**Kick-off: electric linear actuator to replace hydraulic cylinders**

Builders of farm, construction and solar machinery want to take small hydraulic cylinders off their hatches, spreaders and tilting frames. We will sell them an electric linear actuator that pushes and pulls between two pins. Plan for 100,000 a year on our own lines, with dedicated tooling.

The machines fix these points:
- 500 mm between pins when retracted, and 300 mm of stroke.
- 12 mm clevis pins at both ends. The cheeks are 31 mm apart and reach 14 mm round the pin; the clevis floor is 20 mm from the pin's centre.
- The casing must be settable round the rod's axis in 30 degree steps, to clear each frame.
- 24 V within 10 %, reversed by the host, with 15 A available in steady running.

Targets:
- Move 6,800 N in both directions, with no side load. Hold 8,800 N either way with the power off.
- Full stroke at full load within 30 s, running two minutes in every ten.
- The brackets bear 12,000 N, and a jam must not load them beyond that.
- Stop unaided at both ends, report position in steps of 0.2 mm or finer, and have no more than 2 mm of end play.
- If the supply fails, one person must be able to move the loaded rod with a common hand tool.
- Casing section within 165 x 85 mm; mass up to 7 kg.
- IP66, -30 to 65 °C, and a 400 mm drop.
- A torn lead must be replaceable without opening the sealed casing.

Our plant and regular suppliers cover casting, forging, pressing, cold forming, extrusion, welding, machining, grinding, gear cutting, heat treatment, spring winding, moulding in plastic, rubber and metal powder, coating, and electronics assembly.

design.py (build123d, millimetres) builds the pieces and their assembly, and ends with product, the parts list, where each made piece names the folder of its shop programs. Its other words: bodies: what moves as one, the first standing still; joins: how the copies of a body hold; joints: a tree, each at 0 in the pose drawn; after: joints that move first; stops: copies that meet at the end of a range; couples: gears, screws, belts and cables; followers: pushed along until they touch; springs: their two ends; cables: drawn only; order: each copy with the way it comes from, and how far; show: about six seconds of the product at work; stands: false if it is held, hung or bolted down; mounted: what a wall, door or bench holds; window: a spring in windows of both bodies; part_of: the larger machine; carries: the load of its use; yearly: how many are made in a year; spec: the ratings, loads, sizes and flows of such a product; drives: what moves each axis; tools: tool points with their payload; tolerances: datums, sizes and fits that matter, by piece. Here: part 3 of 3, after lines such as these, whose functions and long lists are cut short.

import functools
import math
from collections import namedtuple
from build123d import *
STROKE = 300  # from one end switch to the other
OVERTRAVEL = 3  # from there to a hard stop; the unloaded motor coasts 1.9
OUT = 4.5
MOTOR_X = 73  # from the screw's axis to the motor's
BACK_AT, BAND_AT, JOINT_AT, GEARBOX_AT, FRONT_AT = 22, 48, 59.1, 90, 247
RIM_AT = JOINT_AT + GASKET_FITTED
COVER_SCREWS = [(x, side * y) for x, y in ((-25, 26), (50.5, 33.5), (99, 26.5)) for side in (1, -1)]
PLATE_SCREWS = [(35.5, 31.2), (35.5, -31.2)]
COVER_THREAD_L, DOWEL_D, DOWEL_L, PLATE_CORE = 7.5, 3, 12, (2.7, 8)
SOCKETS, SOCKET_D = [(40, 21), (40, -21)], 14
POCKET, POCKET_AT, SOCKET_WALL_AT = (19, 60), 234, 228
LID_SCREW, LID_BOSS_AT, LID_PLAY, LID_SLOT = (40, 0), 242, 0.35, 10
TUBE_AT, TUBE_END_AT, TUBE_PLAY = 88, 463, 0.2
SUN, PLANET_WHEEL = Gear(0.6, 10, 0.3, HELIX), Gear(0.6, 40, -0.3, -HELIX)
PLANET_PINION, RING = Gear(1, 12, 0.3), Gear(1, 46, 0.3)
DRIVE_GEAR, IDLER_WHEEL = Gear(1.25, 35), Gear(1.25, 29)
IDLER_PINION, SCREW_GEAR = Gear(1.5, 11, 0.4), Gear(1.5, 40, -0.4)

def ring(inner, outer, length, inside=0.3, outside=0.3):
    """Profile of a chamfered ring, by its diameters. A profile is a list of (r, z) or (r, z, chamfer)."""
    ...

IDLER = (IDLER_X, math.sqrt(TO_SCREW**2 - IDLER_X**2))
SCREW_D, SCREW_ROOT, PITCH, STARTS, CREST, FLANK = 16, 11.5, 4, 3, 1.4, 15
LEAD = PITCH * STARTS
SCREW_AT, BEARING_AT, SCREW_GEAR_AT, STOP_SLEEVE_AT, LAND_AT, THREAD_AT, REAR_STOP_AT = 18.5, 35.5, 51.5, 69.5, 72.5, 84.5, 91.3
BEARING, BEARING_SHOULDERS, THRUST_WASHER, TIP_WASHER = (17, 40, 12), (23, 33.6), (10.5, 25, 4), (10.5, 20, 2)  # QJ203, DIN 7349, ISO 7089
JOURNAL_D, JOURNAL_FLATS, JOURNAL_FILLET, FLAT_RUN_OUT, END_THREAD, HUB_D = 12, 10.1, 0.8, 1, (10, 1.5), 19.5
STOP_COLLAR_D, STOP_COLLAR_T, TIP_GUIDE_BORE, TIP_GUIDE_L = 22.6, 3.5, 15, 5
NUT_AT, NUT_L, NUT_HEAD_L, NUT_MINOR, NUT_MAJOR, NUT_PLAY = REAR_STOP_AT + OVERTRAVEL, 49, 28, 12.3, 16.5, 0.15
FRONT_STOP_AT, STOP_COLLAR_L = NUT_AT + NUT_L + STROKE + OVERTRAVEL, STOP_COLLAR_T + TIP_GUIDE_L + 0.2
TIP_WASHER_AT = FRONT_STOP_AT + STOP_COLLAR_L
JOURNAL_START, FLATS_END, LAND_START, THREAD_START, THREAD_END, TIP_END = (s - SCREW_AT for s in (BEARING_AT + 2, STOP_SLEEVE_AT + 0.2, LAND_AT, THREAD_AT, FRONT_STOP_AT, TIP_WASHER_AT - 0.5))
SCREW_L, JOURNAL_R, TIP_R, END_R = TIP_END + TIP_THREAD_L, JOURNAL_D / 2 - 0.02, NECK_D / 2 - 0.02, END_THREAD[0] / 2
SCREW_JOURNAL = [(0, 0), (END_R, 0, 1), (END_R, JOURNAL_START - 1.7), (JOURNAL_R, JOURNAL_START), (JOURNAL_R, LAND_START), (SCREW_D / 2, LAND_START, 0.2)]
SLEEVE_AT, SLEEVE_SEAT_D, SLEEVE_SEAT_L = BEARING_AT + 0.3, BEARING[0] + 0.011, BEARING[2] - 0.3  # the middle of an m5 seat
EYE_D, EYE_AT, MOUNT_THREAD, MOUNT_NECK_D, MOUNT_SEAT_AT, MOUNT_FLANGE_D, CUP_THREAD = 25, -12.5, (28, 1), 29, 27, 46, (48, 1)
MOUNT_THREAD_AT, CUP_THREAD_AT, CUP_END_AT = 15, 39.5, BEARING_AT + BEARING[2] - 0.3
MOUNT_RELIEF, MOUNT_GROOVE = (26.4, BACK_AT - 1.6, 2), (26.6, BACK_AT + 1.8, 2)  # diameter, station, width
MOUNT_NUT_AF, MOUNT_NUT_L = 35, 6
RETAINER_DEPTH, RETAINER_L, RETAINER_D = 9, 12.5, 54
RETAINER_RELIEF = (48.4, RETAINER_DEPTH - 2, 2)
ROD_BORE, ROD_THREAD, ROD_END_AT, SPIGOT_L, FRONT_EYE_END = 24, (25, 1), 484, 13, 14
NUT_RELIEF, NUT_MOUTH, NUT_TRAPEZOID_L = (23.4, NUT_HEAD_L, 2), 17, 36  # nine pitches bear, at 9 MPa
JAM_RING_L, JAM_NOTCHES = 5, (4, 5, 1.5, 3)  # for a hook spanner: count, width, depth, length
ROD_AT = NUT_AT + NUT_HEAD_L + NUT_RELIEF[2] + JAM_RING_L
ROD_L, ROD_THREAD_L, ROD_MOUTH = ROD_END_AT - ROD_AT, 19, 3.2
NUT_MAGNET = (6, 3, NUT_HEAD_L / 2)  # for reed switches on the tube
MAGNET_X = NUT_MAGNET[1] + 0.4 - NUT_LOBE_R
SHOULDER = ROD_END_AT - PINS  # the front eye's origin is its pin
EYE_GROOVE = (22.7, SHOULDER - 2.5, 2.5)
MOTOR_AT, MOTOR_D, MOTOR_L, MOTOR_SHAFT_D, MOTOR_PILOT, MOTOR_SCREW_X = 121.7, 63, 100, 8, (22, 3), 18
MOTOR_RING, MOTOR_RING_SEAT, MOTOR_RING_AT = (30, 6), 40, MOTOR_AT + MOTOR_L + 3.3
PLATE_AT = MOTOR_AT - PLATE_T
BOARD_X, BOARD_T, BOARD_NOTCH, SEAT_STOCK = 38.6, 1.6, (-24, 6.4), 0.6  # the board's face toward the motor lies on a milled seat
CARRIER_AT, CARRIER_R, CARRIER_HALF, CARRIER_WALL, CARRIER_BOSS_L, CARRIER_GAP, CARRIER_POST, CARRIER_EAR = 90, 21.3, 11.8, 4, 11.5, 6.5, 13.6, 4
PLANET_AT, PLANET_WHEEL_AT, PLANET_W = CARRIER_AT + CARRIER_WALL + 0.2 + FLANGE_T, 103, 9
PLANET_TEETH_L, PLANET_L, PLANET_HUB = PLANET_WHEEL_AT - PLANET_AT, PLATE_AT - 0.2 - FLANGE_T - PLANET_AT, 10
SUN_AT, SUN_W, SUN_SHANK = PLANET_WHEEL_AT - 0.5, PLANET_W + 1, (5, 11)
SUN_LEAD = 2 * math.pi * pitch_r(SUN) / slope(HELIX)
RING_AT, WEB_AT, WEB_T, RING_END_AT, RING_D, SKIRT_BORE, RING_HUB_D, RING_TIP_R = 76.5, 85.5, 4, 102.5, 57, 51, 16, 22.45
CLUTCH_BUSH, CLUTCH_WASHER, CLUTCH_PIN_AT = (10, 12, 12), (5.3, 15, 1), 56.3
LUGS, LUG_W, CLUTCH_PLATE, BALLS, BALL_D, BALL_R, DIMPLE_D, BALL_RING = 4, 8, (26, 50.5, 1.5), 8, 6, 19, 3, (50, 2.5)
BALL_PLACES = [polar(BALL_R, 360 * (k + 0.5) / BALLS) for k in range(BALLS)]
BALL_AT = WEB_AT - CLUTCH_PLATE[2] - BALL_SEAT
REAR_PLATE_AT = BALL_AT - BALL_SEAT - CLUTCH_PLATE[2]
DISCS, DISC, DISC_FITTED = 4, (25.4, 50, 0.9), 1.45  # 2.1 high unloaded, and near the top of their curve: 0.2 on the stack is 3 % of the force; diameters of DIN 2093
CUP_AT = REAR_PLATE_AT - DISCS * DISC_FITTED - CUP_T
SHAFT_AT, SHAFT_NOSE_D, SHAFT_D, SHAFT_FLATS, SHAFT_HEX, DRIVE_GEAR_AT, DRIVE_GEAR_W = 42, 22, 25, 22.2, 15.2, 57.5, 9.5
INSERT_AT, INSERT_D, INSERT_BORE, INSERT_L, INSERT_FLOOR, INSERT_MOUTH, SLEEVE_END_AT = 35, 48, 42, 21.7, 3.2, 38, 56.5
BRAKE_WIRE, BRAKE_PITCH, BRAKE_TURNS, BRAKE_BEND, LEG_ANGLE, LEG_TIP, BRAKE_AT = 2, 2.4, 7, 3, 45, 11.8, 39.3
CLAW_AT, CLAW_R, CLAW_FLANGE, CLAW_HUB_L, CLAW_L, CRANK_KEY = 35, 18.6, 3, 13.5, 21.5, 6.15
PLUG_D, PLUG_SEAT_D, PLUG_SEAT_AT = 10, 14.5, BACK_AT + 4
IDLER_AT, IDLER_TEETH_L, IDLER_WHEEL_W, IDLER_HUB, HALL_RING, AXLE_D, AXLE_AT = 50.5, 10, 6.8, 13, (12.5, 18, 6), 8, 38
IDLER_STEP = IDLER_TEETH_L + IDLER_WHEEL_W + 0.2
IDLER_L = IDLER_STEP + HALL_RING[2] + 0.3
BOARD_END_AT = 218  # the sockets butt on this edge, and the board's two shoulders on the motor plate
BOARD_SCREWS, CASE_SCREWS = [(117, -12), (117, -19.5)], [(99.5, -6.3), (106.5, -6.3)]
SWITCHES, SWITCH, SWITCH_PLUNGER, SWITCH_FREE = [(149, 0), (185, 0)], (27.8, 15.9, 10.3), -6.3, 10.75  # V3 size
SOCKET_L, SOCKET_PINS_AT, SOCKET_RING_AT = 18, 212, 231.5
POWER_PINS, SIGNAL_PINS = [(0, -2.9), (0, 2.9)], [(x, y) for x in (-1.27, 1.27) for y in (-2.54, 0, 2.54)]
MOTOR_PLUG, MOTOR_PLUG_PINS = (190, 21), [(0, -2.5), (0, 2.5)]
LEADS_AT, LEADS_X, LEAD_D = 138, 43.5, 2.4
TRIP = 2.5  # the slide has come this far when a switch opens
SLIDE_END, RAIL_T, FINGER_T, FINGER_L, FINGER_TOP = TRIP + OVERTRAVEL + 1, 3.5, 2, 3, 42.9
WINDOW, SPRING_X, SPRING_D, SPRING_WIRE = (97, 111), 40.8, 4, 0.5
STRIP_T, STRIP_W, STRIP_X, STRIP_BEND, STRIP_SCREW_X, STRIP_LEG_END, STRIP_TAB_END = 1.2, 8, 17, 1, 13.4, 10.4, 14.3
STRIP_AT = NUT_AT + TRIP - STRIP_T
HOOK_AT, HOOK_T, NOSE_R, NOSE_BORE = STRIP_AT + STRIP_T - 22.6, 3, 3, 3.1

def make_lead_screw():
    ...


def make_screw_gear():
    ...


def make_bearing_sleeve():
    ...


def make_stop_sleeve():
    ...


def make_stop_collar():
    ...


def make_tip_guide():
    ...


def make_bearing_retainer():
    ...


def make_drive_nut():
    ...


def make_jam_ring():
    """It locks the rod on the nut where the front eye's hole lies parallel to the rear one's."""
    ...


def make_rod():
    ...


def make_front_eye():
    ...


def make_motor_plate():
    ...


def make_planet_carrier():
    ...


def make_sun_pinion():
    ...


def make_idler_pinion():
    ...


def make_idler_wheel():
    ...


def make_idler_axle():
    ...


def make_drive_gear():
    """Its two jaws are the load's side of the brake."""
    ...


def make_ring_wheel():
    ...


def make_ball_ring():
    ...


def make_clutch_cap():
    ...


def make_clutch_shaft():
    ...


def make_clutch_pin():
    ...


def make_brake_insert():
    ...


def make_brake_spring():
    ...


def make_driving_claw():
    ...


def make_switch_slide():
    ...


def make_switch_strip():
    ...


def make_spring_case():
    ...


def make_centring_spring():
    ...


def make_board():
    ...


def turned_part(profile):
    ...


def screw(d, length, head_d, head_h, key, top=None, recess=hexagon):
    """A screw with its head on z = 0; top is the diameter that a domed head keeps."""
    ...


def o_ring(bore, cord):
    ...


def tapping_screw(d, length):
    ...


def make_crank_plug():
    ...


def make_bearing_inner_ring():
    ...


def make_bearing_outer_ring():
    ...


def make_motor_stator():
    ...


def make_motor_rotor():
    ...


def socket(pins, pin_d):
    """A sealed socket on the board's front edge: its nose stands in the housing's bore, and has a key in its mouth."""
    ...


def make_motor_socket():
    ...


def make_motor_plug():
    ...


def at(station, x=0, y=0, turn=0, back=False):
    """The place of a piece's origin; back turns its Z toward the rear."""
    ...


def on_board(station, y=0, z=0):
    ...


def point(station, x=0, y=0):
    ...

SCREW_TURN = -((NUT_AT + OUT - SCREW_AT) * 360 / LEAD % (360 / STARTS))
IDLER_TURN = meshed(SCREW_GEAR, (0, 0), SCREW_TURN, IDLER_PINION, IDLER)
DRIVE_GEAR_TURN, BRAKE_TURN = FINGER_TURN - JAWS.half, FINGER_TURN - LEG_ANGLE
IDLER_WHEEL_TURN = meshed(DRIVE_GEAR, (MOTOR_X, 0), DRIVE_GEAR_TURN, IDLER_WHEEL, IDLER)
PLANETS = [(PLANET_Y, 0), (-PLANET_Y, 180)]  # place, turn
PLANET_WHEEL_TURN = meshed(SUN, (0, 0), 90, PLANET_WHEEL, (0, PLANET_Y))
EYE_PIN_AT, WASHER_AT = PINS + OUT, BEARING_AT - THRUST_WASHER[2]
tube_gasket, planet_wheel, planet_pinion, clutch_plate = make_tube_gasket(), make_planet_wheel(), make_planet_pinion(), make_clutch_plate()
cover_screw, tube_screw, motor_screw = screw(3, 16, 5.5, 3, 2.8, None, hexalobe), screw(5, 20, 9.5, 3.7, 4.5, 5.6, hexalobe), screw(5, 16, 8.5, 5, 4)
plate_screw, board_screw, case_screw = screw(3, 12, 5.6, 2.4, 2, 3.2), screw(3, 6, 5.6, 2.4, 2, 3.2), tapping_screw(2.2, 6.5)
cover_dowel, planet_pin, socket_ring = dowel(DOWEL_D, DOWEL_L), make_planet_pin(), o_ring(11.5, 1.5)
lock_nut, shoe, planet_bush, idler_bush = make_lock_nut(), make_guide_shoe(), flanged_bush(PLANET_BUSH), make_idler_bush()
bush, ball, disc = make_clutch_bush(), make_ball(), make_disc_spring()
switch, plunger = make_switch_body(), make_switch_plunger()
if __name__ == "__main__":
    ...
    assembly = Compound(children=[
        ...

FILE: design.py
        at(MOUNT_GROOVE[1] + MOUNT_GROOVE[2] / 2) * o_ring(26.5, 1.5),  # Mount O-ring-1
        at(BEARING_AT + BEARING[2] - RETAINER_DEPTH) * make_bearing_retainer(),  # Bearing retainer-1
        at(BEARING_AT) * make_bearing_outer_ring(),  # Bearing outer ring-1
        at(BEARING_AT) * make_bearing_inner_ring(),  # Bearing inner ring-1
        at(SLEEVE_AT) * make_bearing_sleeve(),  # Bearing sleeve-1
        at(WASHER_AT) * turned_part(ring(*THRUST_WASHER, 0.1, 0.1)),  # Thrust washer-1
        at(TIP_WASHER_AT) * turned_part(ring(*TIP_WASHER, 0.1, 0.1)),  # Tip washer-1
        *[at(s, back=s < TUBE_AT) * lock_nut for s in (WASHER_AT, TIP_WASHER_AT + TIP_WASHER[2])],  # Lock nut
        at(SCREW_AT, turn=SCREW_TURN) * make_lead_screw(),  # Lead screw-1
        at(SCREW_GEAR_AT, turn=SCREW_TURN) * make_screw_gear(),  # Screw gear-1
        at(STOP_SLEEVE_AT) * make_stop_sleeve(),  # Stop sleeve-1
        at(FRONT_STOP_AT) * make_stop_collar(),  # Stop collar-1
        at(FRONT_STOP_AT + STOP_COLLAR_T) * make_tip_guide(),  # Tip guide-1
        at(NUT_AT + OUT) * make_drive_nut(),  # Drive nut-1
        at(NUT_AT + OUT + NUT_MAGNET[2], MAGNET_X) * Rot(0, -90, 0) * turned_part([(0, 0), (3, 0, 0.2), (3, 3, 0.2), (0, 3)]),  # Nut magnet-1
        *[at(NUT_AT + OUT, turn=turn) * shoe for turn in (0, 180)],  # Guide shoe
        at(ROD_AT + OUT - JAM_RING_L) * make_jam_ring(),  # Jam ring-1
        at(ROD_AT + OUT) * make_rod(),  # Rod-1
        at(EYE_PIN_AT) * make_front_eye(),  # Front eye-1
        at(EYE_PIN_AT + EYE_GROOVE[1] + EYE_GROOVE[2] / 2) * o_ring(22.5, 1.5),  # Eye O-ring-1
        at(MOTOR_AT, MOTOR_X) * make_motor_stator(),  # Motor stator-1
        at(MOTOR_AT, MOTOR_X) * make_motor_rotor(),  # Motor rotor-1
        at(MOTOR_RING_AT, MOTOR_X) * o_ring(*MOTOR_RING),  # Motor ring-1
        at(0) * make_motor_plate(),  # Motor plate-1
        *[at(PLATE_AT, *p, back=True) * plate_screw for p in PLATE_SCREWS],  # Plate screw
        at(CARRIER_AT, MOTOR_X) * make_planet_carrier(),  # Planet carrier-1
        *[at(PLATE_AT - CARRIER_EAR, MOTOR_X + x, back=True) * motor_screw for x in (MOTOR_SCREW_X, -MOTOR_SCREW_X)],  # Motor screw, thread lock
        at(SUN_AT, MOTOR_X, turn=90) * make_sun_pinion(),  # Sun pinion-1
        *[at(PLANET_WHEEL_AT, MOTOR_X, y, turn + PLANET_WHEEL_TURN) * planet_wheel for y, turn in PLANETS],  # Planet wheel
        *[at(PLANET_AT, MOTOR_X, y, turn) * planet_pinion for y, turn in PLANETS],  # Planet pinion
        *[at(s, MOTOR_X, y, back=s > PLANET_AT) * planet_bush for y, _ in PLANETS for s in (PLANET_AT, PLANET_AT + PLANET_L)],  # Planet bush
        *[at(CARRIER_AT, MOTOR_X, y) * planet_pin for y, _ in PLANETS],  # Planet pin
        at(CLUTCH_PIN_AT, MOTOR_X) * make_clutch_pin(),  # Clutch pin-1
        at(CLUTCH_PIN_AT - CLUTCH_WASHER[2], MOTOR_X) * turned_part(ring(*CLUTCH_WASHER, 0.1, 0.1)),  # Clutch washer-1
        at(CLUTCH_PIN_AT - CLUTCH_WASHER[2], MOTOR_X, back=True) * screw(5, 10, 9.5, 2.75, 3, 3.8),  # Clutch screw, thread lock-1
        at(RING_AT, MOTOR_X) * make_ring_wheel(),  # Ring wheel-1
        *[at(s, MOTOR_X) * bush for s in (RING_AT + 1, CLUTCH_PIN_AT + 0.7)],  # Clutch bush
        *[at(s, MOTOR_X) * clutch_plate for s in (WEB_AT - CLUTCH_PLATE[2], REAR_PLATE_AT)],  # Clutch plate
        at(BALL_AT - BALL_RING[1] / 2, MOTOR_X) * make_ball_ring(),  # Ball ring-1
        *[at(BALL_AT, MOTOR_X + x, y) * ball for x, y in BALL_PLACES],  # Clutch ball
        *[at(REAR_PLATE_AT - (k + k % 2) * DISC_FITTED, MOTOR_X, back=k % 2 == 0) * disc for k in range(DISCS)],  # Disc spring
        at(CUP_AT, MOTOR_X) * make_clutch_cap(),  # Clutch cap-1
        at(SHAFT_AT, MOTOR_X) * make_clutch_shaft(),  # Clutch shaft-1
        at(DRIVE_GEAR_AT, MOTOR_X, turn=DRIVE_GEAR_TURN) * make_drive_gear(),  # Drive gear-1
        at(BRAKE_AT, MOTOR_X, turn=BRAKE_TURN) * make_brake_spring(),  # Brake spring-1
        at(CLAW_AT, MOTOR_X) * make_driving_claw(),  # Driving claw-1
        at(INSERT_AT, MOTOR_X) * make_brake_insert(),  # Brake insert-1
        at(PLUG_SEAT_AT - 1, MOTOR_X) * turned_part(ring(PLUG_D + 0.2, 13.9, 1, 0.1, 0.1)),  # Plug ring-1
        at(PLUG_SEAT_AT - 1, MOTOR_X, back=True) * make_crank_plug(),  # Crank plug-1
        at(AXLE_AT, *IDLER) * make_idler_axle(),  # Idler axle-1
        at(IDLER_AT, *IDLER, IDLER_TURN) * make_idler_pinion(),  # Idler pinion-1
        *[at(s, *IDLER, back=s == IDLER_AT) * idler_bush for s in (IDLER_AT, IDLER_AT + IDLER_L)],  # Idler bush
        at(IDLER_AT + IDLER_TEETH_L, *IDLER, IDLER_WHEEL_TURN) * make_idler_wheel(),  # Idler wheel-1
        at(IDLER_AT + IDLER_STEP, *IDLER) * turned_part(ring(*HALL_RING)),  # Encoder magnet-1
        on_board(0) * make_board(),  # Board-1
        *[on_board(*p, BOARD_T) * board_screw for p in BOARD_SCREWS],  # Board screw, thread lock
        *[on_board(*p, BOARD_T) * switch for p in SWITCHES],  # End switch
        *[on_board(*p, BOARD_T) * plunger for p in SWITCHES],  # Switch plunger
        at(BOARD_END_AT, *SOCKETS[0]) * socket(POWER_PINS, 2),  # Power socket-1
        at(BOARD_END_AT, *SOCKETS[1]) * socket(SIGNAL_PINS, 0.8),  # Signal socket-1
        *[at(SOCKET_RING_AT, *p) * socket_ring for p in SOCKETS],  # Socket O-ring
        on_board(*MOTOR_PLUG) * make_motor_socket(),  # Motor socket-1
        on_board(*MOTOR_PLUG) * make_motor_plug(),  # Motor plug-1
        at(0) * make_switch_slide(),  # Switch slide-1
        at(STRIP_AT) * make_switch_strip(),  # Switch strip-1
        at(HOOK_AT, STRIP_SCREW_X, back=True) * tapping_screw(2.9, 25),  # Strip screw-1
        at(WINDOW[0], SPRING_X) * make_centring_spring(),  # Centring spring-1
        on_board(0) * make_spring_case(),  # Spring case-1
        *[on_board(*p, BOARD_T) * case_screw for p in CASE_SCREWS],  # Case screw
    ])


def made(name, material, finish, **more):
    return {name: {"folder": name.lower().replace(" ", "_"), "material": material, "finish": finish, **more}}


def bought(name, material, finish, grams, **more):
    return {"bought": name, "material": material, "finish": finish, "grams": grams, **more}


def thread(male, d, pitch, start, end, places=((0, 0),)):
    return [{"male": male, "d": d, "pitch": pitch, "from": [x, y, start], "to": [x, y, end]} for x, y in places]


def copies(name, count, first=1):
    return [f"{name}-{k}" for k in range(first, first + count)]


def put(names, way=None, travel=40, **more):
    step = {"put": [names] if isinstance(names, str) else names, **more}
    return {**step, "from": way, "travel": travel} if way else step


def hinge(name, x=0, y=0, station=JOINT_AT):
    return {"name": name, "type": "hinge", "on": "frame", "moves": name, "at": point(station, x, y), "axis": FRONT}


def geared(follows, drive, ratio, *between):
    return {"follows": follows, "drive": drive, "ratio": ratio, "between": list(between)}


FRONT, REAR, MOTOR_SIDE, TUBE_SIDE, UP, DOWN = [1, 0, 0], [-1, 0, 0], [0, 1, 0], [0, -1, 0], [0, 0, 1], [0, 0, -1]
CASTING, PAINT, GEAR_STEEL, FREE_CUTTING, STAINLESS = "aluminium A380", "#45423e paint", "case-hardening steel 16MnCr5", "free-cutting steel 11SMnPb30", "stainless steel 304"
MOTOR = "permanent-magnet DC motor 63 x 100, 24 V 10.3 A 175 W, 0.58 N m at 2900 rpm, with thermal cut-out and suppression"
BALL_BEARING = "four-point contact ball bearing QJ203, 17 x 40 x 12, C0 21 kN"
END_SWITCH = "snap-action microswitch V3, plunger, 21 A 250 V, 14 A at 30 V DC, board pins"
LINED_STEEL = "mild steel strip with sintered bronze and PTFE lining"
STROKE_ENDS = [-OUT - OVERTRAVEL, STROKE - OUT + OVERTRAVEL]
COVER_SCREW, TUBE_SCREW, MOTOR_SCREW, CLUTCH_SCREW, BOARD_SCREW = (f"{name} screw, thread lock" for name in ("Cover", "Tube", "Motor", "Clutch", "Board"))

product = {
    "name": "Heavy-duty electric linear actuator, 24 V, 6800 N, 300 mm stroke",
    "yearly": 100000,
    "pieces": {
        **made("Housing", CASTING, PAINT, threads=thread(False, 3, 0.5, RIM_AT, RIM_AT + COVER_THREAD_L, COVER_SCREWS) + thread(False, 4, 0.7, LID_BOSS_AT, POCKET_AT, [LID_SCREW])),
        **made("Rear cover", CASTING, PAINT),
        **made("Cover gasket", "silicone", "#b5602a rubber"),
        **made("Cable cover", "PA6-GF30", "#2a2928 plastic"),
        **made("Outer tube", "aluminium 6063-T6", "anodised aluminium"),
        **made("Tube gasket", "rubber NBR", "black rubber"),
        **made("Front cap", CASTING, PAINT),
        **made("Guide bush", "acetal (POM)", "black plastic"),
        **made("Rear mount", "steel C45", "zinc steel", threads=thread(True, *MOUNT_THREAD, MOUNT_THREAD_AT, MOUNT_RELIEF[1]) + thread(True, *CUP_THREAD, CUP_THREAD_AT, CUP_END_AT)),
        **made("Mount nut", FREE_CUTTING, "zinc steel", threads=thread(False, *MOUNT_THREAD, 0, MOUNT_NUT_L)),
        **made("Bearing retainer", "steel C45", "steel", threads=thread(False, *CUP_THREAD, 0, RETAINER_RELIEF[1])),
        **made("Bearing sleeve", "steel C45", "steel"),
        **made("Lead screw", "alloy steel 42CrMo4", "steel", threads=thread(True, *END_THREAD, 0, SCREW_JOURNAL[2][1]) + thread(True, *END_THREAD, TIP_END, SCREW_L)),
        **made("Stop sleeve", "steel C45", "steel"),
        **made("Stop collar", "steel C45", "steel"),
        **made("Screw gear", GEAR_STEEL, "steel"),
        **made("Tip guide", "acetal (POM)", "white plastic"),
        **made("Drive nut", "phosphor bronze", "bronze", threads=thread(True, *ROD_THREAD, NUT_HEAD_L + NUT_RELIEF[2], NUT_L)),
        **made("Guide shoe", "acetal (POM)", "white plastic"),
        **made("Jam ring", FREE_CUTTING, "steel", threads=thread(False, *ROD_THREAD, 0, JAM_RING_L)),
        **made("Rod", STAINLESS, "stainless steel", threads=thread(False, *ROD_THREAD, 0, ROD_THREAD_L) + thread(False, *ROD_THREAD, ROD_L - ROD_MOUTH, ROD_L - ROD_THREAD_L)),
        **made("Front eye", "steel C45", "zinc steel", threads=thread(True, *ROD_THREAD, SHOULDER - SPIGOT_L, EYE_GROOVE[1])),
        **made("Motor plate", CASTING, "aluminium"),
        **made("Planet carrier", CASTING, "aluminium"),
        **made("Sun pinion", GEAR_STEEL, "steel"),
        **made("Planet wheel", GEAR_STEEL, "steel"),
        **made("Planet pinion", GEAR_STEEL, "steel"),
        **made("Ring wheel", "alloy steel 42CrMo4", "steel"),
        **made("Clutch pin", GEAR_STEEL, "steel"),
        **made("Clutch plate", "steel C45", "blackened steel"),
        **made("Ball ring", GEAR_STEEL, "blackened steel"),
        **made("Clutch cap", "steel DC01", "steel", set=True),
        **made("Clutch shaft", "alloy steel 42CrMo4", "steel"),
        **made("Drive gear", GEAR_STEEL, "steel"),
        **made("Driving claw", "alloy steel 42CrMo4", "steel"),
        **made("Brake spring", "spring steel", "steel"),
        **made("Brake insert", GEAR_STEEL, "steel"),
        **made("Idler axle", GEAR_STEEL, "steel"),
        **made("Idler pinion", GEAR_STEEL, "steel"),
        **made("Idler wheel", GEAR_STEEL, "steel"),
        **made("Board", "FR4", "green plastic"),
        **made("Switch slide", "acetal (POM)", "white plastic"),
        **made("Switch strip", "galvanised steel DX51D", "zinc steel"),
        **made("Centring spring", "spring steel", "steel"),
        **made("Spring case", "acetal (POM)", "black plastic"),
        **made("Planet pin", GEAR_STEEL, "steel"),
        "Motor stator": bought(MOTOR, "steel", "zinc steel", 870, threads=thread(False, 5, 0.8, 0, 9, [(MOTOR_SCREW_X, 0), (-MOTOR_SCREW_X, 0)])),
        "Motor rotor": bought(MOTOR, "steel", "steel", 430),
        "Motor ring": {"bought": "ORING 30x6"},
        "Bearing outer ring": bought(BALL_BEARING, "bearing steel", "steel", 56),
        "Bearing inner ring": bought(BALL_BEARING, "bearing steel", "steel", 26),
        "Thrust washer": bought("heavy washer DIN 7349 for M10, 10.5 x 25 x 4, hardened", "hardened steel", "blackened steel", 12.7),
        "Tip washer": {"bought": "ISO7089 M10"},
        "Lock nut": {"bought": "ISO7040 M10"},
        "Nut magnet": {"bought": "MAGNET 6x3"},
        "Encoder magnet": bought("ferrite ring magnet 18 x 12.5 x 6, ten poles round its rim, for the Hall encoder", "ferrite", "dark grey plastic", 3.9),
        "Rod seal": bought("rod seal with wiper lip 28 x 35.5 x 5 / 8, NBR u-cup", "rubber NBR", "black rubber", 2.3),
        "Vent": bought("self-adhesive vent 8, a membrane on a polyester carrier, IP67", "PET", "white plastic", 0.02),
        "Mount O-ring": {"bought": "ORING 26.5x1.5"},
        "Eye O-ring": {"bought": "ORING 22.5x1.5"},
        "Socket O-ring": {"bought": "ORING 11.5x1.5"},
        "Clutch bush": bought("wrapped composite bush 10 x 12 x 12", LINED_STEEL, "tin-plated steel", 3.11),
        "Idler bush": bought("flanged composite bush 8 x 10 x 9.5, flange 15", LINED_STEEL, "tin-plated steel", 2.75),
        "Planet bush": bought("flanged composite bush 5 x 7 x 8, flange 10", LINED_STEEL, "tin-plated steel", 1.4),
        "Clutch ball": {"bought": "BALL 6"},
        "Disc spring": bought("disc spring 50 x 25.4 x 0.9, 2.1 high, 400 N at 1.45", "spring steel", "blackened steel", 10.3),
        "Clutch washer": bought("large or penny washer ISO7093 M5, 15 x 1, zinc steel", "mild steel", "zinc steel", 1.2),
        CLUTCH_SCREW: {"bought": "ISO7380 M5x10"},
        "Crank plug": bought("screw plug DIN908 M10x1, steel, hexagon socket 5", "steel", "zinc steel", 7.3, threads=thread(True, PLUG_D, 1, -1.5, -8)),
        "Plug ring": bought("flat sealing ring DIN 7603 10 x 14 x 1, copper, for M10", "copper", "copper", 0.6),
        "End switch": bought(END_SWITCH, "PBT", "black plastic", 6),
        "Switch plunger": bought(END_SWITCH, "PBT", "red plastic", 0.2),
        "Power socket": bought("sealed board socket, keyed, 2 poles, 20 A, IP67", "PBT", "black plastic", 5),
        "Signal socket": bought("sealed board socket, keyed, 6 poles, 2 A, IP67", "PBT", "black plastic", 4),
        "Motor socket": bought("board connector XT30PW, keyed, 2 poles, 15 A", "PA6", "yellow plastic", 1.3),
        "Motor plug": bought("cable connector XT30U, keyed, 2 poles, 15 A", "PA6", "yellow plastic", 1),
        "Label": bought("self-adhesive polyester rating label 61 x 58", "PET", "white plastic", 0.6),
        COVER_SCREW: bought("hexalobular socket head cap screw ISO 14579 M3x16, T10, A2-70", STAINLESS, "stainless steel", 1.3, threads=thread(True, 3, 0.5, 0, -16)),
        "Cover dowel": {"bought": "ISO2338 3x12"},
        TUBE_SCREW: bought("hexalobular socket pan head screw ISO 14583 M5x20, T25, A2-70", STAINLESS, "stainless steel", 4, threads=thread(True, 5, 0.8, 0, -20)),
        MOTOR_SCREW: {"bought": "ISO4762 M5x16"},
        "Plate screw": bought("thread-forming pan head screw DIN 7500 M3x12", "steel", "zinc steel", 1, threads=thread(True, 3, -0.5, 0, -12)),
        "Cable cover screw": bought("hexalobular socket pan head screw ISO 14583 M4x8, T20, A2-70", STAINLESS, "stainless steel", 1.5, threads=thread(True, 4, 0.7, 0, -8)),
        BOARD_SCREW: {"bought": "ISO7045 M3x6"},
        "Strip screw": {"bought": "TAPPING 2.9x25"},
        "Case screw": {"bought": "TAPPING 2.2x6.5"},
    },
    "bodies": {
        "frame": ["Housing-1"],
        "rod": ["Drive nut-1", "Nut magnet-1", *copies("Guide shoe", 2), "Jam ring-1", "Rod-1", "Front eye-1", "Eye O-ring-1"],
        "screw": ["Lead screw-1", "Screw gear-1", "Bearing sleeve-1", "Bearing inner ring-1", "Thrust washer-1", "Tip washer-1", *copies("Lock nut", 2), "Stop sleeve-1", "Stop collar-1", "Tip guide-1"],
        "idler": ["Idler pinion-1", "Idler wheel-1", *copies("Idler bush", 2), "Encoder magnet-1"],
        "clutch": ["Ring wheel-1", *copies("Clutch bush", 2), *copies("Clutch plate", 2), "Ball ring-1", *copies("Clutch ball", BALLS), *copies("Disc spring", DISCS), "Clutch cap-1",
                   "Clutch shaft-1", "Driving claw-1", "Brake spring-1", "Drive gear-1"],
        **{f"planet {k}": [f"Planet pinion-{k}", f"Planet wheel-{k}", *copies("Planet bush", 2, 2 * k - 1)] for k in (1, 2)},
        "motor": ["Motor rotor-1", "Sun pinion-1"],
        "slide": ["Switch slide-1", "Switch strip-1", "Strip screw-1"],
        **{f"plunger {k}": [f"Switch plunger-{k}"] for k in (1, 2)},
    },
    "joins": [
        *([a, b, "press"] for a, b in (("Sun pinion-1", "Motor rotor-1"), ("Idler wheel-1", "Idler pinion-1"), ("Idler axle-1", "Motor plate-1"), ("Clutch pin-1", "Planet carrier-1"),
                                       ("Clutch bush-1", "Ring wheel-1"), ("Clutch bush-2", "Clutch shaft-1"), ("Bearing sleeve-1", "Bearing inner ring-1"))),
        ["Motor plug-1", "Motor socket-1", "press"],  # its contacts' springs grip it
        *([f"{a}-{k}", b.format(k), "press"] for k in (1, 2) for a, b in (("Planet wheel", "Planet pinion-{}"), ("Planet pin", "Planet carrier-1"), ("Cover dowel", "Housing-1"),
                                                                          ("Idler bush", "Idler pinion-1"), ("Guide shoe", "Drive nut-1"))),
        *([bush, f"Planet pinion-{k}", "press"] for k in (1, 2) for bush in copies("Planet bush", 2, 2 * k - 1)),
        *([name, "Board-1", "solder"] for name in (*copies("End switch", 2), "Power socket-1", "Signal socket-1", "Motor socket-1")),
        ["Clutch cap-1", "Ring wheel-1", "stake"], ["Encoder magnet-1", "Idler pinion-1", "glue"], ["Nut magnet-1", "Drive nut-1", "glue"], ["Label-1", "Housing-1", "glue"], ["Vent-1", "Housing-1", "glue"],
    ],
    "joints": [
        {"name": "stroke", "type": "slide", "on": "frame", "moves": "rod", "at": point(EYE_PIN_AT), "axis": FRONT, "range": STROKE_ENDS},
        hinge("screw", station=BEARING_AT + BEARING[2] / 2), hinge("idler", *IDLER), hinge("clutch", MOTOR_X, station=RING_AT), hinge("motor", MOTOR_X, station=MOTOR_AT),
        *(hinge(f"planet {k}", MOTOR_X, y, PLANET_WHEEL_AT) for k, (y, _) in enumerate(PLANETS, 1)),
        {"name": "slide", "type": "slide", "on": "frame", "moves": "slide", "at": point(WINDOW[0], SPRING_X), "axis": FRONT, "range": [-SLIDE_END, SLIDE_END], "after": {"stroke": STROKE / 2}},
        *({"name": f"plunger {k}", "type": "slide", "on": "frame", "moves": f"plunger {k}", "at": point(s + SWITCH_PLUNGER, BOARD_X - BOARD_T - SWITCH[2] / 2, -SWITCH_FREE), "axis": UP, "range": [0, 2.2]}
          for k, (s, _) in enumerate(SWITCHES, 1)),
    ],
    "stops": [*({"joint": "stroke", "at": end, "between": ["Drive nut-1", stop]} for end, stop in zip(STROKE_ENDS, ("Stop sleeve-1", "Stop collar-1"))),
              *({"joint": "slide", "at": end, "between": ["Switch slide-1", "Board-1"]} for end in (-SLIDE_END, SLIDE_END))],
    "couples": [
        {**geared("screw", "stroke", -360 / LEAD, "Lead screw-1", "Drive nut-1"), "starts": STARTS},
        geared("idler", "screw", -SCREW_GEAR.teeth / IDLER_PINION.teeth, "Idler pinion-1", "Screw gear-1"),
        geared("clutch", "idler", -IDLER_WHEEL.teeth / DRIVE_GEAR.teeth, "Drive gear-1", "Idler wheel-1"),
        *(geared(f"planet {k}", "clutch", RING.teeth / PLANET_PINION.teeth, f"Planet pinion-{k}", "Ring wheel-1") for k in (1, 2)),
        geared("motor", "planet 1", -PLANET_WHEEL.teeth / SUN.teeth, "Sun pinion-1", "Planet wheel-1"),  # the sun drives both planets
    ],
    "followers": [
        *({"joint": f"plunger {k}", "between": [f"Switch plunger-{k}", "Switch slide-1"], "toward": -1} for k in (1, 2)),
    ],
    "springs": [{"copy": "Centring spring-1", "from": ["frame", point(WINDOW[0], SPRING_X)], "to": ["slide", point(WINDOW[1], SPRING_X)], "window": True}],
    # Rated: 6,800 N takes 20 N m at the greased screw (friction 0.12, with the shoes), 7.6 N m at the clutch after two meshes and the brake's drag,
    # and 0.53 N m of the motor's 0.58; the peak is where the clutch slips.
    "drives": [{"joint": "stroke", "by": ["Motor stator-1", "Motor rotor-1"], "rated": 6800, "peak": 9200, "speed": 15.7, "brake": True}],
    "tools": [{"on": "Front eye-1", "at": point(EYE_PIN_AT), "payload_kg": 690}],  # 6,800 N along the rod, and none across it
    "carries": [{"on": ["Front eye-1"], "newtons": 6800, "way": REAR}],
    # Motor rail: 24 V from the host, reversed to reverse the rod, 10.3 A at full load and 13 A while the clutch slips.
    #   Power socket (20 A) - suppressor - two end switches in series (14 A DC), each bridged by a diode - the motor's own suppressor, which takes the winding's current
    #   when a switch opens - motor socket - two 1.5 mm2 leads - motor with its thermal cut-out.
    # Signal rail: 12 to 36 V from the host, 15 mA. Signal socket - series diode - Hall encoder on the board - outputs A and B back to the socket.
    # The brake is mechanical. Fuse and stop button belong to the host, whose cables end in the two sockets.
    "cables": [{"d": LEAD_D, "finish": f"{colour} plastic", "through": [["frame", point(LEADS_AT, LEADS_X, MOTOR_PLUG[1] + y), FRONT], ["frame", point(MOTOR_PLUG[0] - 18, BOARD_X + 2.6, MOTOR_PLUG[1] + y), FRONT]]}
               for colour, (_, y) in zip(("brown", "blue"), MOTOR_PLUG_PINS)],
    "order": [
        put("Housing-1"), put(copies("Cover dowel", 2), REAR),
        put("Tube gasket-1", FRONT, 160), put("Outer tube-1", FRONT, 160), put(copies(TUBE_SCREW, 4), REAR),
        {"group": "shaft", "steps": [put("Clutch shaft-1"), put("Clutch bush-2", FRONT)]},
        {"group": "clutch", "steps": [
            put("Ring wheel-1"), put("Clutch bush-1", REAR), put("Clutch plate-1", REAR), put("@shaft", REAR), put("Ball ring-1", REAR, 50), put(copies("Clutch ball", BALLS), REAR), put("Clutch plate-2", REAR, 50),
            *(put(name, REAR) for name in copies("Disc spring", DISCS)), put("Clutch cap-1", REAR, 60)]},
        {"group": "plate", "steps": [put("Motor plate-1"), put("Idler axle-1", REAR)]},
        *({"group": f"planet {k}", "steps": [put(f"Planet pinion-{k}"), put(f"Planet wheel-{k}", FRONT), put(f"Planet bush-{2 * k - 1}", REAR), put(f"Planet bush-{2 * k}", FRONT)]} for k in (1, 2)),  # in a jig that times the teeth
        {"group": "carrier", "steps": [put("Planet carrier-1"), put("Clutch pin-1", REAR), put(copies("Planet pin", 2), REAR), put("@planet 1", FRONT), put("@planet 2", FRONT), put("@plate", FRONT, 90)]},
        {"group": "sun", "steps": [put(["Motor stator-1", "Motor rotor-1"]), put("Motor ring-1", FRONT), put("Sun pinion-1", REAR)]},
        *({"group": f"socket {k}", "steps": [put(name), put(f"Socket O-ring-{k}", FRONT)]} for k, name in ((1, "Power socket-1"), (2, "Signal socket-1"))),
        {"group": "board", "steps": [
            put("Board-1"), *(put([f"End switch-{k}", f"Switch plunger-{k}"], TUBE_SIDE) for k in (1, 2)), put("@socket 1", MOTOR_SIDE), put("@socket 2", MOTOR_SIDE), put("Motor socket-1", MOTOR_SIDE),
            put("Switch slide-1", TUBE_SIDE), put("Centring spring-1", MOTOR_SIDE), put("Spring case-1", MOTOR_SIDE), put(copies("Case screw", 2), TUBE_SIDE)]},
        {"group": "motor", "steps": [
            put("@carrier"), put("@sun", FRONT, 22, lead=SUN_LEAD, at=point(0, MOTOR_X)), put(copies(MOTOR_SCREW, 2), REAR), put("@clutch", REAR, 60), put("Clutch washer-1", REAR), put(copies(CLUTCH_SCREW, 1), REAR),
            put("@board", TUBE_SIDE), put(copies(BOARD_SCREW, 2), TUBE_SIDE), put("Motor plug-1", REAR, 9)]},
        put("@motor", REAR, 190), put(copies("Plate screw", 2), REAR, 70),
        {"group": "eye", "steps": [put("Front eye-1"), put("Eye O-ring-1", REAR)]},
        {"group": "nut", "steps": [put("Drive nut-1"), put("Nut magnet-1", TUBE_SIDE, 10), put("Guide shoe-1", UP, 10), put("Guide shoe-2", DOWN, 10), put("Jam ring-1", FRONT)]},
        {"group": "spindle", "steps": [
            put("Lead screw-1"), put("@nut", FRONT, 375, lead=LEAD, at=point(0)), put("Stop collar-1", FRONT), put("Tip guide-1", FRONT), put("Tip washer-1", FRONT), put("Lock nut-2", FRONT),
            put("Rod-1", FRONT, 370), put("@eye", FRONT), put("Switch strip-1", MOTOR_SIDE)]},
        put("@spindle", FRONT, 450), put("Strip screw-1", REAR, 60), put("Stop sleeve-1", REAR, 80),
        put("Guide bush-1", FRONT, 70), put("Tube gasket-2", FRONT, 60), put("Rod seal-1", FRONT, 60), put("Front cap-1", FRONT, 60), put(copies(TUBE_SCREW, 4, 5), FRONT),
        {"group": "idler", "steps": [put("Idler pinion-1"), put("Idler wheel-1", FRONT), put("Encoder magnet-1", FRONT), put("Idler bush-1", REAR), put("Idler bush-2", FRONT)]},
        put("@idler", REAR, 60), put("Screw gear-1", REAR, 60),  # a gap between its teeth passes the flange of the idler's bush
        {"group": "bearing", "steps": [put(["Bearing outer ring-1", "Bearing inner ring-1"]), put("Bearing sleeve-1", FRONT)]},
        put("Bearing retainer-1", REAR), put("@bearing", REAR), put("Thrust washer-1", REAR), put("Lock nut-1", REAR), put("Rear mount-1", REAR), put("Mount O-ring-1", REAR, 50),
        {"group": "brake", "steps": [put("Brake insert-1"), put("Brake spring-1", FRONT)]},  # an arbor winds the spring down by its legs, and lets it go inside the insert
        put("Drive gear-1", REAR), put("@brake", REAR), put("Driving claw-1", REAR),
        {"group": "cover", "steps": [put("Rear cover-1"), put("Cover gasket-1", FRONT)]},
        put("@cover", REAR, 80), put(copies(COVER_SCREW, len(COVER_SCREWS)), REAR), put("Mount nut-1", REAR), put("Plug ring-1", REAR), put("Crank plug-1", REAR),
        put("Vent-1", FRONT), put("Cable cover-1", FRONT), put("Cable cover screw-1", FRONT), put("Label-1", UP),
    ],
    "show": [{"move": {"stroke": stroke - OUT, "slide": slide}, "seconds": seconds, "steady": True} for stroke, slide, seconds in (
        (STROKE - TRIP, 0, 2.6), (STROKE + 1, TRIP + 1, 0.2), (STROKE - TRIP, 0, 0.2), (TRIP, 0, 2.6), (-1, -TRIP - 1, 0.2), (TRIP, 0, 0.2))],
    "tolerances": {
        "Motor plate": {"features": [{"at": [MOTOR_X, y, PLATE_AT + 2], "position": 0.02} for y, _ in PLANETS]},
        "Planet carrier": {"features": [{"at": [0, y, 2], "position": 0.02} for y, _ in PLANETS]},
    },
    "stands": False, "mounted": ["Rear mount-1"], "part_of": "farm or building machine",  # it hangs on two pins: the host holds the front eye too
    "spec": {
        "grams": 6100,
        "volts": 24, "watts": 247, "ip": 66, "use": "vehicle, outdoor", "celsius": [-30, 65], "drop_mm": 400,
        "work": [{"drive": "motor", "by": "motor", "out": "stroke", "travel": STROKE, "newtons": 6800, "rated": 580}],
        "loads": [{"on": "Front eye-1", "newtons": 8800, "way": way, "at": point(EYE_PIN_AT)} for way in (FRONT, REAR)],  # held at rest
    },
}
